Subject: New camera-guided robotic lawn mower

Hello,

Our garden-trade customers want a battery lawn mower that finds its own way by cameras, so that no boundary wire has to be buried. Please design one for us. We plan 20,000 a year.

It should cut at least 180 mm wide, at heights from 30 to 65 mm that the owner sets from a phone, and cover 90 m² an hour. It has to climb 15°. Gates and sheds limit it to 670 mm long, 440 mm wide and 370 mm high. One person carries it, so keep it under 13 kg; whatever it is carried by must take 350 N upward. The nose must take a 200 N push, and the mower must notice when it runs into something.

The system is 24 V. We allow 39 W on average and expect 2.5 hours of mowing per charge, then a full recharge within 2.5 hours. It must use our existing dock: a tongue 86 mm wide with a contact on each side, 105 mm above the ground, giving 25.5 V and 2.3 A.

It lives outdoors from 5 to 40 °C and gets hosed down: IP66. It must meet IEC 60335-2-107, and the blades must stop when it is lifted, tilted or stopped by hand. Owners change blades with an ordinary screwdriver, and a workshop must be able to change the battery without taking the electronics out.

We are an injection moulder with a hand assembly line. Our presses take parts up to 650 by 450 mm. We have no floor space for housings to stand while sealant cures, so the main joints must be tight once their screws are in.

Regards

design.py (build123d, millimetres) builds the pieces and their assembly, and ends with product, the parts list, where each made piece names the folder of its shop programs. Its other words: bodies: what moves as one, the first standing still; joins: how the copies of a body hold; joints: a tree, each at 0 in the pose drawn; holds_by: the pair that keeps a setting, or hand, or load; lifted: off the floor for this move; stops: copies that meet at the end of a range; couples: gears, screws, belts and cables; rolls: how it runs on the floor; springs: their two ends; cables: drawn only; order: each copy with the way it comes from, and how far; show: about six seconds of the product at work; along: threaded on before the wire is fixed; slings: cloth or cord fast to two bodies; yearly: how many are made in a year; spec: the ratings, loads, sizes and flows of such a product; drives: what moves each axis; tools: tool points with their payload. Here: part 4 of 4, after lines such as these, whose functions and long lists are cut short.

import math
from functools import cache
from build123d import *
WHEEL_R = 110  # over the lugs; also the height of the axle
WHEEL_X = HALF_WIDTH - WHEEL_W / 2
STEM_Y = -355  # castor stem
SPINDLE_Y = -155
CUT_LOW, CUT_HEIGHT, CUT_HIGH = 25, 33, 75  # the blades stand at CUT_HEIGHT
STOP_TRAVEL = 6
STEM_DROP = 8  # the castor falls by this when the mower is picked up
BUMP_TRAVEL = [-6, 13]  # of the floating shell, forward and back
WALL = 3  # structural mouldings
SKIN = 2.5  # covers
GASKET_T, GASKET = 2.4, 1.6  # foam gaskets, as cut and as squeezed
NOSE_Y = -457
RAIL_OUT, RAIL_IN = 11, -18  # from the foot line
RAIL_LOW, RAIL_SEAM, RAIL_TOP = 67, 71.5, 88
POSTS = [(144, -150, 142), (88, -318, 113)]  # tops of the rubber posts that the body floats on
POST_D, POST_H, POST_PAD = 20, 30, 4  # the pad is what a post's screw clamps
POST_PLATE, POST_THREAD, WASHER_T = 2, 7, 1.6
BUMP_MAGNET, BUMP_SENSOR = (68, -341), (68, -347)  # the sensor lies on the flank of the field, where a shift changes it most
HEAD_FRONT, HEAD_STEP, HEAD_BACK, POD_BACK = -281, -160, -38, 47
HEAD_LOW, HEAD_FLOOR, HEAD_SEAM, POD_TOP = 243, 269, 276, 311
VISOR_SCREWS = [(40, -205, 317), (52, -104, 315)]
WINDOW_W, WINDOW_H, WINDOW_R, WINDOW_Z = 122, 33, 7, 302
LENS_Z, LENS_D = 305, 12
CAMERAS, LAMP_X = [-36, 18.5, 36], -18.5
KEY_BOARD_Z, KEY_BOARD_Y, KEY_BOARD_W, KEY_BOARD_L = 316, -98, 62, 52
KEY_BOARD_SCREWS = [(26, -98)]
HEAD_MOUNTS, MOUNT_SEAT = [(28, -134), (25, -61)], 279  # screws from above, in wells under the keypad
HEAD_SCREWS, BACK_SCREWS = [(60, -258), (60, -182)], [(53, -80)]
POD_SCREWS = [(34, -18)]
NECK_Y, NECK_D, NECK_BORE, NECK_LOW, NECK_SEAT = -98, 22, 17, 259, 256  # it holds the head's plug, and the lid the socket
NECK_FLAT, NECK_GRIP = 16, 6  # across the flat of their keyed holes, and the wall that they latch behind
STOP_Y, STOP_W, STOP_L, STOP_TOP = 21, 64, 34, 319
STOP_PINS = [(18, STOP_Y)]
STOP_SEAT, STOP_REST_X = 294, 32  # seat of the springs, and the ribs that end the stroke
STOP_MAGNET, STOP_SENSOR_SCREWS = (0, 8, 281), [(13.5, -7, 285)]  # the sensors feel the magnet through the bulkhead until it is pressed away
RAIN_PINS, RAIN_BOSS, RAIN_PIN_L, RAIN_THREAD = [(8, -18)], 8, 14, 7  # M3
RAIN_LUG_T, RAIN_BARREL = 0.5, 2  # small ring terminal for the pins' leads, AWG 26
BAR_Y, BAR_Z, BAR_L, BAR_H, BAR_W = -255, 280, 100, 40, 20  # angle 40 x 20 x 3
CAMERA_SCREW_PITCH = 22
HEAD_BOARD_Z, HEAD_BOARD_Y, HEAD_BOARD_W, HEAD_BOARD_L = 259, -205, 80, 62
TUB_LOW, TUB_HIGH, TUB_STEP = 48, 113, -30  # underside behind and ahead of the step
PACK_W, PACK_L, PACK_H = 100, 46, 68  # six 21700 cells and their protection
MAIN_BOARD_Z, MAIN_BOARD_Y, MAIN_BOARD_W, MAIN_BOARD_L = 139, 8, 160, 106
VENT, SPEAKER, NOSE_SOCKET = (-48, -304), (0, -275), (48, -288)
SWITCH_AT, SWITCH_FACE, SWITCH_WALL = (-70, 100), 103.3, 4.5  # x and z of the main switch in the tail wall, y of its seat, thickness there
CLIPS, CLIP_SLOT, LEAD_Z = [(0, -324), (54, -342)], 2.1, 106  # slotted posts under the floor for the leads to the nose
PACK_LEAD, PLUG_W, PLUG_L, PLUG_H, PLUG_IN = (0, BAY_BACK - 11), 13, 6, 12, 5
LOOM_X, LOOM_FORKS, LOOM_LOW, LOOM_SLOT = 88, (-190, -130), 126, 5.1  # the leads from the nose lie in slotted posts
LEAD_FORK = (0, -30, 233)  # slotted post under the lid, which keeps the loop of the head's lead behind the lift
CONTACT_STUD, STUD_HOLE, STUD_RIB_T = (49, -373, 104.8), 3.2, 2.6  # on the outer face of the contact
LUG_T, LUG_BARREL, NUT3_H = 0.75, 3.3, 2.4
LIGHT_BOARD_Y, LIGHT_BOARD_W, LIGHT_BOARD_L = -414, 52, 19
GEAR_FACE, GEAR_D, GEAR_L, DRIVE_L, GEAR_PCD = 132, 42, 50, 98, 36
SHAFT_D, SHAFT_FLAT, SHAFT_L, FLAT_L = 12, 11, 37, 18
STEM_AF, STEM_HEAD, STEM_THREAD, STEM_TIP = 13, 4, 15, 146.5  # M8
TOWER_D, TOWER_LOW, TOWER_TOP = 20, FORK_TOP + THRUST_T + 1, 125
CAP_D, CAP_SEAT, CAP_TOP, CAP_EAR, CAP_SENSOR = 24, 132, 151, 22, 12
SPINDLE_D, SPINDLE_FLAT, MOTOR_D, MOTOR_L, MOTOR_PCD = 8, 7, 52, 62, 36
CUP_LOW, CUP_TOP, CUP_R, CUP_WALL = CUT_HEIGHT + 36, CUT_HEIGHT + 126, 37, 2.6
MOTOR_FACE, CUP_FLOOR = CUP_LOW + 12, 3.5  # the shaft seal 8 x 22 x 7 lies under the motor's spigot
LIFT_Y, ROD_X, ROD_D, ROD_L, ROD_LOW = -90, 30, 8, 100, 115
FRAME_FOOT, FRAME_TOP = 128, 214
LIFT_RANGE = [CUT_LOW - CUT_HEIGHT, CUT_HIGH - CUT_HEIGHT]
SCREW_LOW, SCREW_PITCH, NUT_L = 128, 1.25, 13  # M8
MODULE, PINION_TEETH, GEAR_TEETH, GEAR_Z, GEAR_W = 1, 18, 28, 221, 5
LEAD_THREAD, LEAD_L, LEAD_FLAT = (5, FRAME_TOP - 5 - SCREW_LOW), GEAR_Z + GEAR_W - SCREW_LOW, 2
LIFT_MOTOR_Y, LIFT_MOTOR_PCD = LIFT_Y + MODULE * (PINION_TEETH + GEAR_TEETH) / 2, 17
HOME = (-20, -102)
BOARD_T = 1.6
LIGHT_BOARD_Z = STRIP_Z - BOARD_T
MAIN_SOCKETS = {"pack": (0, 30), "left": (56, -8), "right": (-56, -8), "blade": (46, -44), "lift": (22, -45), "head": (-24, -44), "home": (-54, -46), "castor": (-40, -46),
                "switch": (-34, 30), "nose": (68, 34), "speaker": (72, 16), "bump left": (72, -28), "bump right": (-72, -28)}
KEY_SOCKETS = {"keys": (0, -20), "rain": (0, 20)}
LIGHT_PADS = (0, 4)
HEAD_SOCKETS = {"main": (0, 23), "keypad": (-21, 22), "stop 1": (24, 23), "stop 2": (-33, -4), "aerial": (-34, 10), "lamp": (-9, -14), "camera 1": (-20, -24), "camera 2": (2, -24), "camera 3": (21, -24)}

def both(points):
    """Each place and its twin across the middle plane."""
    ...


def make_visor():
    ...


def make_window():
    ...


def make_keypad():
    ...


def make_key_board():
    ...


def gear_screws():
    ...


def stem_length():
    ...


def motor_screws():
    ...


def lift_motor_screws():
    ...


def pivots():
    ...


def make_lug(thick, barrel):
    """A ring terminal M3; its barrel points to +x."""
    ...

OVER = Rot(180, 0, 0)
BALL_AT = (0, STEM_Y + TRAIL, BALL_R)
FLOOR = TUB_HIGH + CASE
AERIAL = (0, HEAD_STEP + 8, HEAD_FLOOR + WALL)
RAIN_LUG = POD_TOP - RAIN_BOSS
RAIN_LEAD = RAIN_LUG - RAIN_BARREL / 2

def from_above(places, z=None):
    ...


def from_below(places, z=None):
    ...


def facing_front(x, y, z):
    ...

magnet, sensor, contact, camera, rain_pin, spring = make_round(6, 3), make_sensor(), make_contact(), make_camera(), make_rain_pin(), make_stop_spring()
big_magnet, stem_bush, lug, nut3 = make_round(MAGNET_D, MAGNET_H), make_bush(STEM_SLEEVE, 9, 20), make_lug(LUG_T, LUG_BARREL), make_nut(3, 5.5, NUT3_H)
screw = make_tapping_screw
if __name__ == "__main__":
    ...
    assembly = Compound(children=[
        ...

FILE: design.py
        facing_front(0, HEAD_FRONT + 2.5, WINDOW_Z) * make_window(),  # Window-1
        *[place * rain_pin for place in from_above(both(RAIN_PINS), POD_TOP)],  # Rain pin
        *[place * Rot(0, 0, 90) * make_lug(RAIN_LUG_T, RAIN_BARREL) for place in from_below(both(RAIN_PINS), RAIN_LUG)],  # Rain lug
        *[place * nut3 for place in from_below(both(RAIN_PINS), RAIN_LUG - RAIN_LUG_T)],  # Rain nut
        Pos(0, KEY_BOARD_Y, KEY_BOARD_Z) * make_key_board(),  # Key board-1
        *[place * screw(2.9, 9.5) for place in from_below(both(KEY_BOARD_SCREWS), KEY_BOARD_Z)],  # Key board screw
        Pos() * make_visor(),  # Visor-1
        *[Pos(x, y, z - 2) * OVER * screw(2.9, 9.5) for x, y, z in both(VISOR_SCREWS)],  # Visor screw
        *[place * screw(3.9, 16) for place in from_below(both(HEAD_SCREWS + BACK_SCREWS + POD_SCREWS), HEAD_SEAM - WALL)],  # Head screw
        *[place * screw(3.9, 25) for place in from_above(both(HEAD_MOUNTS), MOUNT_SEAT)],  # Mount screw
        Pos() * make_keypad(),  # Keypad-1
    ])


# ---- Product

def each(name, *numbers):
    """Copies by their numbers; one number n stands for 1 to n."""
    return [f"{name}-{k}" for k in (range(1, numbers[0] + 1) if len(numbers) == 1 else numbers)]


def made(name, material, finish, **more):
    return {name: {"folder": name.lower().replace(" ", "_"), "material": material, "finish": finish, **more}}


def bought(names, what, material=None, finish=None, grams=None, **more):
    data = {key: value for key, value in (("material", material), ("finish", finish), ("grams", grams)) if value}
    return {name: {"bought": what, **data, **more} for name in names.split(", ")}


def thread(d, pitch, z0, z1, at=(0, 0), male=False):
    return {"male": male, "d": d, "pitch": pitch, "from": [*at[:2], z0], "to": [*at[:2], z1]}


def put(names, way=None, travel=40, **more):
    return {"put": [names] if isinstance(names, str) else names, **({"from": way, "travel": travel} if way else {}), **more}


ABOVE, BELOW, AHEAD, BEHIND = [0, 0, 1], [0, 0, -1], [0, -1, 0], [0, 1, 0]
SIDES = [(1, "left", [1, 0, 0], [-1, 0, 0]), (2, "right", [-1, 0, 0], [1, 0, 0])]  # copy, name, outward, inward
LOCKED, SEALED = "with locking patch", "sealing screw with an O-ring under its head"
BLACK, DARK, GREY, LIGHT = "#1c1c1f plastic", "#3a3a3e plastic", "#85858c plastic", "#c9c9d0 plastic"
WHEEL_MOTOR = "brushless planetary gear motor 42 mm, 24 V 20 W, 100:1, 40 rpm, 3 N m, Hall sensors and thermistor"
BLADE_MOTOR = "brushless motor 52 mm, 24 V 60 W, 2800 rpm, 0.2 N m, sealed ball bearings, Hall sensors and thermistor"
LEAD_BEARING = "sealed ball bearing 625-2RS, 5 x 16 x 5"
BUFFER = "rubber buffer mount 20 x 30 M6, 45 Shore A, two tapped holes"
LIFT_MOTOR = "planetary gear motor 22 mm, 24 V 3 W, 225 rpm, 0.07 N m, encoder"


def quarter(name, k):
    """The four screws on one side."""
    return each(name, *range(4 * k - 3, 4 * k + 1))


def sectors(k):
    return each("Wheel plate", *range(3 * k - 2, 3 * k + 1))


def axle_steps(k, side, out, inward):
    return [{"group": f"{side} axle", "steps": [
        put(f"Axle housing-{k}"), put([f"Axle bearing inner-{k}", f"Axle bearing outer-{k}"], inward), put([f"Wheel motor-{k}", f"Wheel shaft-{k}"], inward, 70),
        put(quarter("Gearbox screw", k), out), put(f"Shaft seal-{k}", out), put(f"Axle O-ring-{k}", inward, 100)]},
        put(f"@{side} axle", out, 100), put(quarter("Axle screw", k), out)]


def contact_steps(k, side, out, inward):
    """The first nut clamps lug and contact, metal on metal; the second holds the stud in the port."""
    return [{"group": f"{side} contact", "steps": [put(f"Contact screw-{k}"), put(f"Contact-{k}", out), put(f"Contact lug-{k}", out), put(f"Lug nut-{k}", out)]},
            put(f"@{side} contact", path=[[9 * inward[0], 0, 0], [0, 0, -40]]), put(f"Stud nut-{k}", out)]


def wheel_steps(k, side, out, inward):
    return [put(f"Wheel adapter-{k}", out),
            {"group": f"{side} wheel", "steps": [put(f"Wheel-{k}"), put(f"Tread-{k}", in_place="poured")]},  # the tread is injected over the wheel
            put(f"@{side} wheel", out, 70),
            put(f"Wheel washer-{k}", out), put(f"Wheel screw-{k}", out),
            {"group": f"{side} cover", "steps": [put(f"Wheel cover-{k}"), put(sectors(k), out, 10)]}, put(f"@{side} cover", out)]


def main_socket(name):
    x, y = MAIN_SOCKETS[name]
    return x, MAIN_BOARD_Y + y, MAIN_BOARD_Z + BOARD_T


def head_socket(name):
    x, y = HEAD_SOCKETS[name]
    return x, HEAD_BOARD_Y + y, HEAD_BOARD_Z + BOARD_T


def key_socket(name):
    x, y = KEY_SOCKETS[name]
    return x, KEY_BOARD_Y + y, KEY_BOARD_Z


def from_plug(x, z):
    """The first two corners of a lead that leaves the nose plug, that far off its axis."""
    return [(NOSE_SOCKET[0] + x, NOSE_SOCKET[1] - run, FLOOR - 29 + z) for run in (24, 32)]


def into_lug(side):
    """The last two corners of a contact's lead."""
    return [(side * (CONTACT_STUD[0] + LUG_BARREL / 2), CONTACT_STUD[1] + run, CONTACT_STUD[2]) for run in (16, 9)]


def cable(d, *corners):
    """Straight runs through the corners, bent to 3.2 diameters. A corner ends with the name of its body, unless that is the chassis."""
    points, bodies = [Vector(c[:3]) for c in corners], [c[3] if len(c) > 3 else "chassis" for c in corners]
    ways = [(b - a).normalized() for a, b in zip(points, points[1:])]
    stations = [(bodies[0], points[0], ways[0])]
    for body, point, come, go in zip(bodies[1:], points[1:], ways, ways[1:]):
        leg = 3.2 * d * math.tan(math.radians(come.get_angle(go)) / 2)
        stations += [(body, point - come * leg, come), (body, point + go * leg, go)]
    stations.append((bodies[-1], points[-1], ways[-1]))
    return {"d": d, "finish": "black rubber", "through": [[body, [round(v, 2) for v in point], [round(v, 3) for v in way]] for body, point, way in stations]}


def down_to(socket, z):
    """The last two corners: over a socket, and in it."""
    return (*socket[:2], z), socket


def loom(side, height, beyond=0):
    """The two corners of the straight run through the slotted posts, that high over the bottom of their slots."""
    return [(side * LOOM_X, y, LOOM_LOW + height) for y in (LOOM_FORKS[0] - 22, LOOM_FORKS[-1] + 18 + beyond)]


def camera_lead(x, name):
    """Down in front of the bar, back under it, and into the head board."""
    return cable(1, (x, BAR_Y - 1, LENS_Z - CAMERA_SCREW_PITCH / 2 - 3), (x, BAR_Y - 2, BAR_Z - 5), (x / 2, BAR_Y + 1, BAR_Z - 9), (x / 2, BAR_Y + 20, BAR_Z - 9), *down_to(head_socket(name), BAR_Z - 9))


product = {
    "name": "Camera-guided robotic lawn mower",
    "yearly": 20000,
    "pieces": {
        **made("Tub", "PP-GF30", BLACK), **made("Lid", "PP-GF30", BLACK), **made("Hatch", "PP-GF30", BLACK), **made("Rear guard", "PP-GF30", BLACK),
        # closed-cell EPDM; the window mask is foam tape that sticks on both sides
        **made("Hatch gasket", "foam", "black foam"), **made("Speaker gasket", "foam", "black foam"), **made("Sink gasket", "foam", "black foam"),
        **made("Battery pad", "foam", "black foam"), **made("Window mask", "foam", "#101012 plastic"),
        **made("Battery strap", "galvanised steel DX51D", "zinc steel"),
        **made("Charge port", "ASA", BLACK), **made("Contact", "phosphor bronze", "nickel"), **made("Light strip", "PC", "#30a8d0 plastic"),
        **made("Axle housing", "aluminium A380", "black paint"), **made("Wheel adapter", "sintered steel", "blackened steel"), **made("Wheel", "PP", BLACK), **made("Tread", "TPE", "black rubber"),
        **made("Wheel cover", "ASA", BLACK), **made("Wheel plate", "ASA", "#77777c plastic"),
        **made("Castor half", "PA6", BLACK), **made("Castor fork", "structural steel S355", "black paint"), **made("Castor axle", "cold-heading steel C10C", "zinc steel"),
        **made("Castor stem", "bolt steel 23MnB4", "zinc steel", threads=[thread(8, 1.25, stem_length() - STEM_THREAD, stem_length(), male=True)]),
        **made("Lift frame", "PA6-GF30", BLACK), **made("Motor cup", "PA6-GF30", BLACK), **made("Gear cover", "PA6", BLACK), **made("Stem cap", "PA6", BLACK),
        **made("Lead screw", "stainless steel 304", "stainless steel", threads=[thread(8, SCREW_PITCH, *LEAD_THREAD, male=True)]),
        **made("Lift nut", "acetal (POM)", "white plastic", threads=[thread(8, SCREW_PITCH, -NUT_L, WALL)]),
        **made("Lift gear", "acetal (POM)", "white plastic"), **made("Lift pinion", "PA6", "white plastic"), **made("Bellows", "rubber EPDM", "black rubber"),
        **made("Disc guard", "PP", BLACK), **made("Disc hub", "aluminium 6061-T6", "aluminium"), **made("Disc", "PA6-GF30", BLACK),
        **made("Blade", "tool steel O1", "blackened steel"),  # O1 stands for the carbon steel SK5
        **made("Blade screw", "bolt steel 23MnB4", "zinc steel"),  # a locking patch goes on its thread after plating
        **made("Bumper", "ASA", "#4a4a4e plastic"), **made("Nose guard", "PP-GF30", BLACK), **made("Body", "PP", GREY), **made("Handle", "PA6-GF30", "#4a4a4e plastic"),
        **made("Hood", "ASA", LIGHT), **made("Hood rim", "PP", "#66666c plastic"), **made("Visor", "ASA", LIGHT), **made("Left trim", "ASA", BLACK), **made("Right trim", "ASA", BLACK),
        **made("Head base", "PC-ABS", DARK), **made("Head housing", "PC-ABS", DARK),
        **made("Heat sink", "aluminium A380", "black paint"), **made("Camera bar", "aluminium 6063-T6", "aluminium"),
        **made("Window", "PC", "clear"), **made("Keypad", "TPU", "#26262a rubber"),
        **made("Stop button", "ASA", "#d02820 plastic"), **made("Stop spring", "stainless steel 304", "stainless steel"),
        **made("Rain pin", "stainless steel 304", "stainless steel", threads=[thread(3, 0.5, -RAIN_PIN_L, RAIN_THREAD - RAIN_PIN_L, male=True)]),
        **made("Main board", "FR4", "green"), **made("Head board", "FR4", "green"), **made("Key board", "FR4", "green"), **made("Light board", "FR4", "green"),

        **bought("Wheel motor", WHEEL_MOTOR, "steel", "steel", 660, threads=[thread(3, 0.5, 0, -6, at) for at in gear_screws()]),
        **bought("Wheel shaft", WHEEL_MOTOR, "steel", "steel", 38, threads=[thread(6, 1, SHAFT_L, SHAFT_L - 14)]),
        **bought("Blade motor", BLADE_MOTOR, "steel", "steel", 520, threads=[thread(4, 0.7, 0, -8, at) for at in motor_screws()]),
        **bought("Blade shaft", BLADE_MOTOR, "steel", "steel", 12),
        **bought("Lift motor", LIFT_MOTOR, "steel", "steel", 75, threads=[thread(2.5, 0.45, 0, -5, (x, y - LIFT_MOTOR_Y)) for x, y in lift_motor_screws()]),
        **bought("Lift shaft", LIFT_MOTOR, "steel", "steel", 2),
        **bought("Battery", "lithium-ion battery pack, 6 cells 21700 in series, 21.9 V 5 Ah 109.5 Wh, 15 A, with protection board, thermistor and socket", "PC-ABS V0", "#2050a0 plastic", 560),
        **bought("Battery plug", "keyed battery plug, 3 poles, 15 A", "PA6", "yellow plastic", 2),
        **bought("Main switch", "sealed latching push switch M16, 24 V 10 A, IP67", "PA6", BLACK, 14, threads=[thread(16, 1, 0, 14, male=True)]),
        **bought("Switch nut", "panel nut M16x1", "brass", "nickel", 3, threads=[thread(16, 1, 0, 3)]),
        **bought("Vent", "screw-in pressure vent M12 with PTFE membrane, IP67", "PA6", BLACK, 2, threads=[thread(12, 1.5, 0, 9, male=True)]),
        **bought("Vent nut", "panel nut M12x1.5", "PA6", BLACK, 0.4, threads=[thread(12, 1.5, 0, 3)]),
        **bought("Nose socket", "sealed panel socket M12 A, 4 poles, 4 A, rear mount, IP67, with leads", "brass", "nickel", 20, threads=[thread(16, 1.5, -10, 0, male=True), thread(12, 1, -10, -1)]),
        **bought("Socket nut", "panel nut M16x1.5", "brass", "nickel", 3, threads=[thread(16, 1.5, 0, 3)]),
        **bought("Nose plug", "moulded angled cable plug M12 A, 4 poles, 4 A, IP67", "TPU", BLACK, 16, threads=[thread(12, 1, 0, 7, male=True)]),
        **bought("Neck plug", "snap-in blind-mate plug with floating insert, 8 poles, 3 A, with leads", "PA6", BLACK, 3),
        **bought("Neck socket", "snap-in blind-mate socket, 8 poles, 3 A, with leads", "PA6", BLACK, 3),
        **bought("Contact lug", "crimp ring terminal M3, 0.5-1.5 mm2", "copper", "tin", 0.5), **bought("Rain lug", "crimp ring terminal M3, 0.12-0.35 mm2", "copper", "tin", 0.2),
        **bought("Speaker", "waterproof loudspeaker 36 x 7 with two ears, 8 ohm, 1 W", "steel", BLACK, 9),
        **bought("Bump sensor", "potted linear Hall sensor 3.3 V, 60 mV/mT, screw mount", "PA6", BLACK, 2),
        **bought("Home sensor", "potted Hall switch 3.3 V, closes above 10 mT, screw mount", "PA6", BLACK, 2),
        **bought("Stop sensor", "potted Hall switch 3.3 V, PNP normally open, closes above 3.5 mT and opens under 2.5 mT, screw mount", "PA6", BLACK, 2),
        **bought("Lift sensor", "potted Hall switch 3.3 V, PNP normally open, closes above 20 mT and opens under 15 mT, screw mount", "PA6", BLACK, 2),
        **bought("Camera", "camera module 1920 x 1280 with M12 lens, 3.3 V 0.4 W", "PC", "#26262c plastic", 8),
        **bought("Lamp", "LED illuminator module with M12 lens, 5 V 1 W", "PC", "#26262c plastic", 7),
        **bought("Computer", "vision computer module with 4G, Wi-Fi and Bluetooth, 48 x 36, 3.3 V 6 W", "FR4", "steel", 28),
        **bought("Thermal pad", "self-adhesive thermal gap pad 40 x 30 x 1.5, 3 W/mK", "silicone", "#7090b0 rubber", 5),
        **bought("Aerial", "self-adhesive 4G and Wi-Fi aerial 60 x 10", "FR4", BLACK, 2),
        **bought("Post", BUFFER, "rubber NR", "black rubber", 14, threads=[thread(6, 1, POST_H, POST_H - POST_THREAD)]),
        **bought("Post foot", BUFFER, "steel", "zinc steel", 7, threads=[thread(6, 1, 0, POST_THREAD)]),
        **bought("Lid seal", "endless silicone sealing cord 3 mm", "silicone", "#b03a2a rubber", 12), **bought("Head seal", "endless silicone sealing cord 1.8 mm, 40 Shore A", "silicone", "#b03a2a rubber", 2.4),
        **bought("Shaft seal", "rotary shaft seal 12 x 22 x 7, type AS, nbr", "rubber NBR", "black rubber", 4.1),
        **bought("Spindle seal", "rotary shaft seal 8 x 22 x 7, type AS, nbr", "rubber NBR", "black rubber", 4.8),
        **bought("Stem bush", "flanged plain bush 12 x 14 x 9, flange 20, plastic", "filled pa6 with solid lubricant", "dark grey plastic", 0.8),
        **bought("Castor bush, Guide bush", "flanged plain bush 8 x 10 x 10, flange 15, plastic", "filled pa6 with solid lubricant", "dark grey plastic", 0.55),
        **bought("Bellows band", "stepless ear clamp 88 x 6", "stainless steel 304", "stainless steel", 8, flexible=True),  # drawn closed, without its ear
        **bought("Stem sleeve", "stainless spacer 8.1 x 12 h9 x 36", "stainless steel 304", "stainless steel", 18),
        **bought("Thrust washer", "large washer ISO7093 M8, 24 x 2, stainless", "stainless steel 304", "stainless steel", 6.2), **bought("Stem washer", "ISO7089 M8"),
        **bought("Wheel washer, Post washer", "large or penny washer ISO7093 M6, 18 x 1.6, zinc steel", "steel", "zinc steel", 2.8),
        **bought("Axle bearing inner, Axle bearing outer", "BEARING 6901"),
        **bought("Lead bearing inner", LEAD_BEARING, "steel", "steel", 1.2), **bought("Lead bearing outer", LEAD_BEARING, "steel", "steel", 3.8),
        **bought("Axle O-ring", "ORING 49x2"), **bought("Neck O-ring", "ORING 22x2"), **bought("Motor O-ring", "ORING 44x2"),
        **bought("Switch O-ring, Socket O-ring", "ORING 16x1.5"), **bought("Vent O-ring", "ORING 12x1.5"), **bought("Cap O-ring", "ORING 24x2"),
        **bought("Home magnet", "MAGNET 6x3"), **bought("Bumper magnet, Stop magnet", "MAGNET 8x5"), **bought("Stem magnet", "MAGNET 5x3"), **bought("Disc insert", "INSERT M4x6"),
        **bought("Guide rod", "parallel pin 8 h8 x 100 to ISO 2338, stainless", "stainless steel 304", "stainless steel", 39.5), **bought("Axle clip", "DIN6799 7"), **bought("Stem nut", "ISO7040 M8"),
        **bought("Hub set screw", f"ISO4026 M4x5 {LOCKED}"), **bought("Wheel screw", f"ISO7380 M6x16 {LOCKED}"), **bought("Blade motor screw", f"ISO7380 M4x10 {SEALED}, {LOCKED}"),
        **bought("Disc screw", f"ISO7045 M4x8 {LOCKED}"), **bought("Lift motor screw", f"ISO7045 M2.5x6 {LOCKED}"), **bought("Lower post screw", f"ISO7380 M6x12 {LOCKED}"),
        **bought("Bar screw", f"ISO7045 M3x8 {LOCKED}"), **bought("Head board screw", f"ISO7045 M3x6 {LOCKED}"), **bought("Camera screw", f"ISO7045 M2x4 {LOCKED}"),
        **bought("Upper post screw", f"ISO7380 M6x10 {SEALED}, {LOCKED}"), **bought("Gearbox screw", f"ISO7045 M3x8 {SEALED}, {LOCKED}"),
        **bought("Mount screw", f"TAPPING 3.9x25 {SEALED}"), **bought("Head screw", f"TAPPING 3.9x16 {SEALED}"), **bought("Visor screw", f"TAPPING 2.9x9.5 {SEALED}"),
        **bought("Rail screw", "TAPPING 3.9x32"), **bought("Lid screw, Hatch screw, Handle screw", "TAPPING 3.9x16"),
        **bought("Strap screw, Rear guard screw, Port screw, Axle screw, Frame screw, Disc guard screw", "TAPPING 3.9x13"),
        **bought("Contact screw", f"ISO7045 M3x12 stainless, {LOCKED}", finish="stainless steel"),
        **bought("Lug nut, Rain nut", "ISO4032 M3 stainless", finish="stainless steel"), **bought("Stud nut", "ISO10511 M3 stainless", finish="stainless steel"),
        **bought("Hood screw", "TAPPING 2.9x22"), **bought("Cap screw", "TAPPING 2.9x13"),
        **bought("Speaker screw, Bump sensor screw, Home sensor screw, Lift sensor screw, Stop sensor screw", "TAPPING 2.2x6.5"),
        **bought("Main board screw, Light board screw, Strip screw, Nut screw, Gear cover screw, Rim screw, Trim screw, Sink screw, Key board screw", "TAPPING 2.9x9.5"),
    },
    "bodies": {
        "chassis": ["Tub-1"],
        "shell": ["Bumper-1", "Body-1", "Nose guard-1", *each("Rail screw", 8), *each("Post foot", 4), *each("Post washer", 4), *each("Lower post screw", 4), *each("Bumper magnet", 2)],
        **{f"{side} wheel": [*(f"{name}-{k}" for name in ("Wheel shaft", "Axle bearing inner", "Wheel adapter", "Wheel", "Tread", "Wheel washer", "Wheel screw", "Wheel cover")), *sectors(k)]
           for k, side, *_ in SIDES},
        "fork": ["Castor fork-1", "Castor stem-1", "Stem nut-1", "Thrust washer-1", "Stem sleeve-1", "Stem washer-1", "Stem magnet-1", "Castor axle-1", "Axle clip-1"],
        "ball": [*each("Castor half", 2), *each("Castor bush", 2)],
        "carriage": ["Motor cup-1", *each("Guide bush", 4), "Lift nut-1", *each("Nut screw", 2), "Home magnet-1", "Bellows band-2", "Motor O-ring-1", "Spindle seal-1", "Blade motor-1",
                     *each("Blade motor screw", 4), "Disc guard-1", *each("Disc guard screw", 4)],
        "lead screw": ["Lead screw-1", "Lift gear-1", *each("Lead bearing inner", 2)],
        "pinion": ["Lift shaft-1", "Lift pinion-1"],
        "disc": ["Blade shaft-1", "Disc hub-1", "Hub set screw-1", "Disc-1", *each("Disc screw", 3), *each("Disc insert", 3), *each("Blade screw", 3)],
        **{f"blade {k}": [f"Blade-{k}"] for k in (1, 2, 3)},
        "button": ["Stop button-1", "Stop magnet-1"],
    },
    "joins": [
        *[[f"{a}-{k}", f"{b}-{k}", how] for k in (1, 2) for a, b, how in (
            ("Axle bearing outer", "Axle housing", "press"), ("Axle bearing inner", "Wheel shaft", "press"), ("Shaft seal", "Axle housing", "press"),
            ("Tread", "Wheel", "overmould"), ("Wheel cover", "Wheel", "snap"), ("Castor bush", "Castor half", "press"))],
        *[[plate, f"Wheel cover-{k}", "weld"] for k in (1, 2) for plate in sectors(k)], ["Castor half-1", "Castor half-2", "weld"],  # ultrasonic
        *[[name, "Tub-1", "press"] for name in (*each("Stem bush", 2), "Lead bearing outer-1", "Guide rod-1")],
        ["Battery pad-1", "Battery-1", "glue"], ["Battery plug-1", "Battery-1", "press"], ["Neck socket-1", "Lid-1", "snap"], ["Neck plug-1", "Head base-1", "snap"],
        ["Lead bearing outer-2", "Lift frame-1", "press"], *[[name, "Lead screw-1", "press"] for name in (*each("Lead bearing inner", 2), "Lift gear-1")],
        ["Lift pinion-1", "Lift shaft-1", "press"],
        *[[name, "Motor cup-1", "press"] for name in (*each("Guide bush", 4), "Spindle seal-1")], ["Home magnet-1", "Motor cup-1", "glue"],
        ["Bellows band-1", "Bellows-1", "clamp"], ["Bellows band-2", "Bellows-1", "clamp"],
        ["Bellows-1", "Tub-1", "press"], ["Bellows-1", "Motor cup-1", "press"],  # the cuffs are stretched on, and the bands squeeze them there
        ["Castor stem-1", "Castor fork-1", "press"], ["Stem magnet-1", "Castor stem-1", "glue"],
        *[[name, "Disc-1", "press"] for name in each("Disc insert", 3)],  # knurled inserts, melted in
        *[[name, "Bumper-1", "glue"] for name in each("Bumper magnet", 2)], ["Stop magnet-1", "Stop button-1", "glue"],
        *[[name, "Head housing-1", "glue"] for name in each("Rain pin", 2)],
        ["Window mask-1", "Head housing-1", "glue"], ["Window-1", "Window mask-1", "glue"], ["Keypad-1", "Head housing-1", "glue"], ["Aerial-1", "Head base-1", "glue"],  # the keypad with acrylic transfer tape
        ["Computer-1", "Head board-1", "solder"], ["Thermal pad-1", "Heat sink-1", "glue"],
    ],
    "joints": [
        *[{"name": f"{side} drive", "type": "hinge", "on": "chassis", "moves": f"{side} wheel", "at": [out[0] * WHEEL_X, 0, WHEEL_R], "axis": [1, 0, 0]} for _, side, out, _ in SIDES],
        {"name": "castor", "type": "turn-slide", "on": "chassis", "moves": "fork", "at": [0, STEM_Y, TOWER_LOW], "axis": BELOW, "range": [0, STEM_DROP], "holds_by": "load", "lifted": True},
        {"name": "castor roll", "type": "hinge", "on": "fork", "moves": "ball", "at": list(BALL_AT), "axis": [1, 0, 0]},
        {"name": "lift", "type": "slide", "on": "chassis", "moves": "carriage", "at": [0, LIFT_Y, CUP_TOP], "axis": ABOVE, "range": LIFT_RANGE},
        {"name": "lead screw", "type": "hinge", "on": "chassis", "moves": "lead screw", "at": [0, LIFT_Y, SCREW_LOW], "axis": ABOVE},
        {"name": "lift rotor", "type": "hinge", "on": "chassis", "moves": "pinion", "at": [0, LIFT_MOTOR_Y, FRAME_TOP], "axis": ABOVE},
        {"name": "spindle", "type": "hinge", "on": "carriage", "moves": "disc", "at": [0, SPINDLE_Y, MOTOR_FACE], "axis": ABOVE},
        *[{"name": f"blade pivot {k}", "type": "hinge", "on": "disc", "moves": f"blade {k}", "at": [x, SPINDLE_Y + y, CUT_HEIGHT], "axis": ABOVE} for k, (x, y, _) in enumerate(pivots(), 1)],
        {"name": "stop", "type": "slide", "on": "chassis", "moves": "button", "at": [0, STOP_Y, STOP_SEAT], "axis": BELOW, "range": [0, STOP_TRAVEL]},
        # the posts also let the shell give sideways, which the sensors feel too; only its way fore and aft is listed
        {"name": "bump", "type": "slide", "on": "chassis", "moves": "shell", "at": [0, POSTS[1][1], RAIL_TOP], "axis": [0, 1, 0], "range": BUMP_TRAVEL},
    ],
    "stops": [
        {"joint": "lift", "at": LIFT_RANGE[0], "between": ["Guide bush-3", "Tub-1"]}, {"joint": "lift", "at": LIFT_RANGE[1], "between": ["Guide bush-1", "Lift frame-1"]},
        {"joint": "stop", "at": 0, "between": ["Stop button-1", "Head housing-1"]}, {"joint": "stop", "at": STOP_TRAVEL, "between": ["Stop button-1", "Head base-1"]},
        {"joint": "castor.slide", "at": 0, "between": ["Thrust washer-1", "Stem bush-1"]}, {"joint": "castor.slide", "at": STEM_DROP, "between": ["Stem washer-1", "Stem bush-2"]},
        *[{"joint": "bump", "at": end, "between": ["Bumper-1", "Tub-1"]} for end in BUMP_TRAVEL],
    ],
    "couples": [
        {"follows": "lead screw", "drive": "lift", "ratio": -360 / SCREW_PITCH, "between": ["Lead screw-1", "Lift nut-1"]},
        {"follows": "lift rotor", "drive": "lead screw", "ratio": -GEAR_TEETH / PINION_TEETH, "between": ["Lift pinion-1", "Lift gear-1"]},
    ],
    "drives": [  # speeds at 24 V
        *[{"joint": f"{side} drive", "by": [f"Wheel motor-{k}", f"Wheel shaft-{k}"], "rated": 3, "peak": 6, "speed": 240} for k, side, *_ in SIDES],
        {"joint": "lift", "by": ["Lift motor-1", "Lift shaft-1"], "rated": 100, "peak": 200, "speed": 3},
        {"joint": "spindle", "by": ["Blade motor-1", "Blade shaft-1"], "rated": 0.2, "peak": 0.4, "speed": 2800 * 6},
    ],
    "tools": [{"on": "Disc-1", "at": [0, SPINDLE_Y, CUT_HEIGHT], "payload_kg": 0}],
    "rolls": {"along": AHEAD, "wheels": [["left drive", "Tread-1"], ["right drive", "Tread-2"], ["castor roll", "Castor half-1", "Castor half-2"]]},
    "slings": [["Bellows-1", "chassis", "carriage"]],
    "springs": [
        *[{"copy": f"Stop spring-{k}", "from": ["chassis", [x, y, STOP_SEAT]], "to": ["button", [x, y, STOP_TOP - SKIN]]} for k, (x, y) in enumerate(both(STOP_PINS), 1)],
        *[{"copy": f"Post-{k}", "from": ["chassis", [x, y, z]], "to": ["shell", [x, y, z - POST_H + POST_PLATE]]} for k, (x, y, z) in enumerate(both(POSTS), 1)],
    ],
    # Rails. VBAT: pack 21.9 V (18 to 25.2), through fuse F1 10 A and the main switch; 39 W on average, 9 A at the peak. A diode returns what the motors generate to the pack, and a TVS takes spikes.
    #   Charging: dock contacts, 25.5 V 2.3 A, through a shunt, a FET that is off unless the controller holds it on, and a diode. The controller reads the dock's voltage, the current
    #   and the pack's thermistor, charges between 5 and 45 C only, and ends at 25.1 V and 0.2 A.
    #   +5V: step-down from VBAT or the dock, whichever is higher, 3 A: head 1.8 A, amplifier 0.3 A, Hall sensors of the motors, and the light strip behind its own 0.1 A fuse.
    #   +3V3 from +5V: 0.8 A on the main board for controller, IMU and sensors; 3 A on the head board for the computer (1.8 A) and the cameras.
    # Wheel motors (1 A, limited to 2 A) and blade motor (3 A, peak 6 A): a three-phase bridge each, with sine commutation; cables of 3 phases, 3 Hall signals, thermistor and supply.
    #   Each bridge is rated for the current of its motor's shorted windings, which passes no shunt.
    # Lift motor (0.2 A, limited to 0.4 A) and its encoder: H-bridge, 6 cores. Home switch: a digital input; bump sensors: analogue inputs; 3 cores each. Speaker: amplifier, 2 cores.
    # Stop button: its magnet holds two Hall switches closed, each with a core and a latch of its own. A press, a lost magnet or a broken core drops the latches, which cut the lift
    #   and short the windings of wheels and blade to brake them; two keys restart.
    # While the controller is in reset, pull-downs on its eleven drive lines do the same, and one on BOOT0 makes it start from its own program.
    # Lift sensor: the castor's magnet holds its Hall switch closed, 3 cores; a drop of 4 mm brakes the blade through the same gates. The IMU stops it at a tilt of 25 degrees.
    # Head cable: +5V, CAN and both stop loops, through the coupling in the neck. Cameras, lamp, stop switches, key board and aerial end on the head board, the rain pins on the key board.
    # Nose: a sealed M12 plug; two of its cores end in lugs on the contacts, and two are soldered to the light board.
    # The leads of pack, lid and key board have service loops, so that each is unplugged in the open. Leads end in keyed plugs; they are drawn to their sockets without these
    "cables": [
        cable(4.5, (*PACK_LEAD, TUB_LOW + PACK_H - PLUG_IN + 1), (*PACK_LEAD, 208), (48, PACK_LEAD[1], 208), (48, main_socket("pack")[1], 208), *down_to(main_socket("pack"), 208)),
        *[cable(5, (out[0] * (GEAR_FACE - DRIVE_L), 0, WHEEL_R), (out[0] * 12, 0, WHEEL_R), (out[0] * 12, 0, 176), *down_to(main_socket(side), 176)) for _, side, out, _ in SIDES],
        cable(6, (0, SPINDLE_Y + 14, MOTOR_FACE + MOTOR_L, "carriage"), (0, SPINDLE_Y + 14, 196, "carriage"), (40, SPINDLE_Y + 14, 196, "carriage"), (72, -118, 232), (72, -72, 232),
              *down_to(main_socket("blade"), 232)),
        cable(3, (0, LIFT_MOTOR_Y, FRAME_TOP - 55), (0, LIFT_MOTOR_Y, 146), (0, -46, 150), (0, -37, 170), *down_to(main_socket("lift"), 170)),
        cable(2.5, (HOME[0], HOME[1] - 4, FRAME_TOP + 5), (HOME[0], HOME[1] - 14, FRAME_TOP + 5), (-56, HOME[1] - 14, FRAME_TOP + 5), (-56, -60, 200), *down_to(main_socket("home"), 180)),
        cable(5, main_socket("head"), (-24, -36, 190), (-24, 42, 190), (0, 42, LEAD_FORK[2]), (0, NECK_Y, LEAD_FORK[2]), (0, NECK_Y, NECK_SEAT - NECK_GRIP)),
        cable(5, (0, NECK_Y, NECK_LOW + NECK_GRIP), (0, NECK_Y, 292), *down_to(head_socket("main"), 292)),
        cable(5, (SWITCH_AT[0], SWITCH_FACE - 24, SWITCH_AT[1]), (SWITCH_AT[0], 44, SWITCH_AT[1]), (-88, 44, 128), (-88, 44, 180), *down_to(main_socket("switch"), 180)),
        cable(2.5, (0, STEM_Y + CAP_SENSOR + 4, CAP_TOP + 1), (0, STEM_Y + 30, CAP_TOP + 1), (-70, -270, 140), *loom(-1, 4), (-70, -70, 172), *down_to(main_socket("castor"), 172)),
        cable(5, (*NOSE_SOCKET, FLOOR + 9), (*NOSE_SOCKET, 168), *loom(1, 7.9), (84, -60, 180), (84, 0, 180), *down_to(main_socket("nose"), 180)),
        cable(2, *from_plug(0, 1.5), (CLIPS[1][0], CLIPS[1][1] + 9, LEAD_Z), (CLIPS[1][0], CLIPS[1][1] - 6, LEAD_Z), *into_lug(1)),
        cable(2, *from_plug(-1.5, -1), (36, CLIPS[0][1], LEAD_Z), (-44, CLIPS[0][1], LEAD_Z), *into_lug(-1)),
        cable(2, *from_plug(1.5, -1), (CLIPS[1][0], CLIPS[1][1] + 9, LEAD_Z - 3), (CLIPS[1][0], CLIPS[1][1] - 8, LEAD_Z - 3), (66, -366, LEAD_Z - 3), (66, -386, LEAD_Z - 3), (66, -394, 138),
              *down_to((LIGHT_PADS[0], LIGHT_BOARD_Y + LIGHT_PADS[1], LIGHT_BOARD_Z + BOARD_T), 138)),
        cable(2.5, (*SPEAKER, FLOOR + GASKET + 7), (*SPEAKER, 138), *loom(1, 4, 8), (78, -56, 168), (78, 0, 168), *down_to(main_socket("speaker"), 168)),
        *[cable(2.5, (x, y + 4, FLOOR + 6), (x, y + 14, FLOOR + 6), (1.3 * x, -290, LOOM_LOW + 1.4), *loom(out[0], 1.4, 16)[1:], (1.1 * x, -54, 160), *down_to(main_socket(f"bump {side}"), 160))
          for (x, y), (_, side, out, _) in zip(both([BUMP_SENSOR]), SIDES)],
        *[camera_lead(x, f"camera {k}") for k, x in enumerate(CAMERAS, 1)], camera_lead(LAMP_X, "lamp"),
        cable(2.5, key_socket("keys"), (*key_socket("keys")[:2], 304), (-43, -116, 304), (-43, -76, 304), (-43, -76, 284), (-43, -156, 284), *down_to(head_socket("keypad"), 284)),
        *[cable(1.5, (side * 4.5, y - 4, z + 2), (side * 4.5, y - 20, z + 2), (side * 14, -80, 278), (side * 14, -150, 278), *down_to(head_socket(f"stop {k}"), 278))
          for k, side in ((1, 1), (2, -1)) for _, y, z in STOP_SENSOR_SCREWS],
        *[cable(1, (x, y - 9, RAIN_LEAD), (x, y - 30, RAIN_LEAD), *down_to((x / 12, *key_socket("rain")[1:]), RAIN_LEAD)) for x, y in both(RAIN_PINS)],
        cable(1.2, (-20, AERIAL[1], AERIAL[2] + 1.2), (-20, AERIAL[1], 280), *down_to(head_socket("aerial"), 280)),
    ],

    "order": [
        put("Tub-1"), put(["Socket O-ring-1", "Speaker gasket-1"], ABOVE), put("Vent O-ring-1", BELOW), put("Switch O-ring-1", BEHIND), put("Main switch-1", BEHIND), put("Switch nut-1", AHEAD, 25),
        put("Nose socket-1", ABOVE), put(["Vent-1", "Socket nut-1"], BELOW), put(["Vent nut-1", "Speaker-1", *each("Bump sensor", 2)], ABOVE, 50), put("Nose plug-1", BELOW),
        put([*each("Bump sensor screw", 2), *each("Speaker screw", 2)], ABOVE), put(each("Post", 4) + each("Post foot", 4), BELOW), put(each("Upper post screw", 4), ABOVE),
        {"group": "port", "steps": [put("Charge port-1"), *[step for side in SIDES for step in contact_steps(*side)], put("Light board-1", ABOVE), put(each("Light board screw", 2), ABOVE)]},
        put("@port", BELOW, 140), put(each("Port screw", 2), BELOW),
        # castor
        put("Stem bush-1", BELOW), put("Stem bush-2", ABOVE),
        {"group": "ball", "steps": [put("Castor half-1"), put("Castor half-2", [-1, 0, 0]), put("Castor bush-1", [1, 0, 0]), put("Castor bush-2", [-1, 0, 0])]},
        {"group": "castor", "steps": [put("Castor fork-1"), put("Castor stem-1", BELOW, 120), put(["Thrust washer-1", "Stem magnet-1"], ABOVE, 60), put("Stem sleeve-1", ABOVE, 60),
                                      put("@ball", BELOW, 60), put("Castor axle-1", [-1, 0, 0], 95), put("Axle clip-1", ABOVE, 20)]},
        put("@castor", BELOW, 70), put(["Stem washer-1", "Cap O-ring-1"], ABOVE), put("Stem nut-1", ABOVE), put("Stem cap-1", ABOVE),
        put([*each("Cap screw", 2), "Lift sensor-1"], ABOVE), put("Lift sensor screw-1", ABOVE),
        put(each("Guide rod", 2), ABOVE), put("Bellows-1", ABOVE), put("Bellows band-1", in_place="tied"),
        {"group": "carriage", "steps": [
            put("Motor cup-1"), put(["Spindle seal-1", "Motor O-ring-1"], ABOVE, 120), put(["Blade motor-1", "Blade shaft-1"], ABOVE, 120), put(each("Blade motor screw", 4), BELOW),
            put([*each("Guide bush", 2), "Home magnet-1", "Lift nut-1"], ABOVE),
            put(each("Guide bush", 3, 4), BELOW), put(each("Nut screw", 2), ABOVE), put("Lead screw-1", ABOVE, 60),
            # each bearing is pressed on by its inner ring, while the screw's other end stands on the anvil
            put(["Lead bearing inner-1", "Lead bearing outer-1"], BELOW), put(["Lead bearing inner-2", "Lead bearing outer-2"], ABOVE)]},
        # a forked tool bears on the outer rings as they go into tub and frame, so the balls carry none of the force
        put("@carriage", ABOVE, 170), put("Bellows band-2", in_place="tied"),
        {"group": "frame", "steps": [
            put("Lift frame-1"), put(["Lift motor-1", "Lift shaft-1"], BELOW, 110), put(each("Lift motor screw", 4), ABOVE),
            put(["Lift pinion-1", "Home sensor-1"], ABOVE), put("Home sensor screw-1", ABOVE)]},
        put("@frame", ABOVE, 110), put(each("Frame screw", 4), ABOVE), put("Lift gear-1", ABOVE), put("Gear cover-1", ABOVE), put(each("Gear cover screw", 2), ABOVE),
        # drives, board and battery
        *[step for side in SIDES for step in axle_steps(*side)],
        put("Main board-1", ABOVE, 100), put(each("Main board screw", 4), ABOVE),
        {"group": "battery", "steps": [put("Battery-1"), put(["Battery pad-1", "Battery plug-1"], ABOVE)]}, put("@battery", BELOW, 100), put("Battery strap-1", BELOW), put(each("Strap screw", 2), BELOW),
        put("Hatch gasket-1", BELOW), put("Hatch-1", BELOW), put(each("Hatch screw", 8), BELOW), put("Rear guard-1", BELOW), put(each("Rear guard screw", 2), BELOW),
        # camera head
        {"group": "cameras", "steps": [put("Camera bar-1"), put([*each("Camera", 3), "Lamp-1"], AHEAD), put(each("Camera screw", 8), AHEAD)]},
        {"group": "computer", "steps": [put("Head board-1"), put("Computer-1", BELOW)]},
        {"group": "housing", "steps": [
            put("Head housing-1"), put("Window mask-1", AHEAD), put("Window-1", AHEAD), put(each("Rain pin", 2), ABOVE), put("Visor-1", ABOVE, 70), put(each("Visor screw", 4), BELOW, 60),
            put(["Key board-1", *each("Rain lug", 2)], BELOW, 60), put([*each("Key board screw", 2), *each("Rain nut", 2)], BELOW, 60)]},
        {"group": "button", "steps": [put("Stop button-1"), put("Stop magnet-1", BELOW)]},
        {"group": "head", "steps": [
            put("Head base-1"), put("Neck plug-1", BELOW), put("Sink gasket-1", ABOVE), put("Heat sink-1", ABOVE, 80),
            put([*each("Sink screw", 4), "Thermal pad-1", "Aerial-1", *each("Stop sensor", 2), *each("Stop spring", 2)], ABOVE),
            put("@computer", ABOVE), put([*each("Head board screw", 4), *each("Stop sensor screw", 2)], ABOVE), put("@cameras", ABOVE), put(each("Bar screw", 2), ABOVE, 50),
            put("@button", ABOVE, 50), put("Head seal-1", ABOVE, 60), put("@housing", ABOVE, 70), put(each("Head screw", 8), BELOW, 50)]},
        # the bare lid closes the tub on its two pins; shell, handle, hood and head follow from outside, and come off again with the lid's seal unbroken
        {"group": "lid", "steps": [put("Lid-1"), put(["Neck socket-1", "Neck O-ring-1"], ABOVE)]},
        put("Lid seal-1", ABOVE, 100), put("@lid", ABOVE, 120), put(each("Lid screw", 16), BELOW, 150),
        {"group": "bumper", "steps": [put("Bumper-1"), put(each("Bumper magnet", 2), ABOVE)]}, put("@bumper", BELOW, 130),
        put(each("Post washer", 4), BELOW, 60), put(each("Lower post screw", 4), BELOW, 60),
        put("Body-1", ABOVE, 200), put("Nose guard-1", BELOW, 80), put(each("Rail screw", 8), BELOW),
        put(["Handle-1", "Left trim-1", "Right trim-1"], ABOVE), put([*each("Handle screw", 4), *each("Trim screw", 4)], ABOVE, 60),
        {"group": "hood", "steps": [put("Hood-1"), put("Light strip-1", BELOW), put(each("Strip screw", 2), BELOW), put("Hood rim-1", BELOW, 60), put(each("Rim screw", 8), BELOW)]},
        put("@hood", ABOVE, 200), put(each("Hood screw", 2), BELOW), put("@head", ABOVE, 110), put(each("Mount screw", 4), ABOVE, 90), put("Keypad-1", ABOVE),
        # wheels, guard and disc
        *[step for side in SIDES for step in wheel_steps(*side)],
        put("Disc hub-1", BELOW, 50), put("Hub set screw-1", [1, 0, 0], 220), put("Disc guard-1", BELOW, 80), put(each("Disc guard screw", 4), BELOW, 50),
        {"group": "disc", "steps": [put("Disc-1"), put(each("Disc insert", 3), BELOW)]}, put("@disc", BELOW), put(each("Disc screw", 3), BELOW), put(each("Blade", 3), BELOW), put(each("Blade screw", 3), BELOW),
    ],
    "show": [
        {"move": {"lift": LIFT_RANGE[1]}, "seconds": 1.2},
        {"move": {"lift": 0, "spindle": 720}, "seconds": 1.2},
        {"move": {"roll": 600, "spindle": 3600}, "seconds": 3, "steady": True},
        {"move": {"bump": BUMP_TRAVEL[1], "spindle": 3840}, "seconds": 0.3},
        {"move": {"bump": 0, "castor.turn": -60, "spindle": 4320}, "seconds": 0.8},
        {"move": {"stop": STOP_TRAVEL}, "seconds": 0.4},
    ],
    "spec": {"size": [602, 394, 331], "grams": 11800, "volts": 24, "watts": 39, "run_hours": 2.5,
             "ip": 66,
             "loads": [{"on": "Handle-1", "newtons": 350, "way": ABOVE, "at": [0, 122, 300]}, {"on": "Bumper-1", "newtons": 200, "way": [0, 1, 0], "at": [0, NOSE_Y - RAIL_OUT, 77]}]},
}
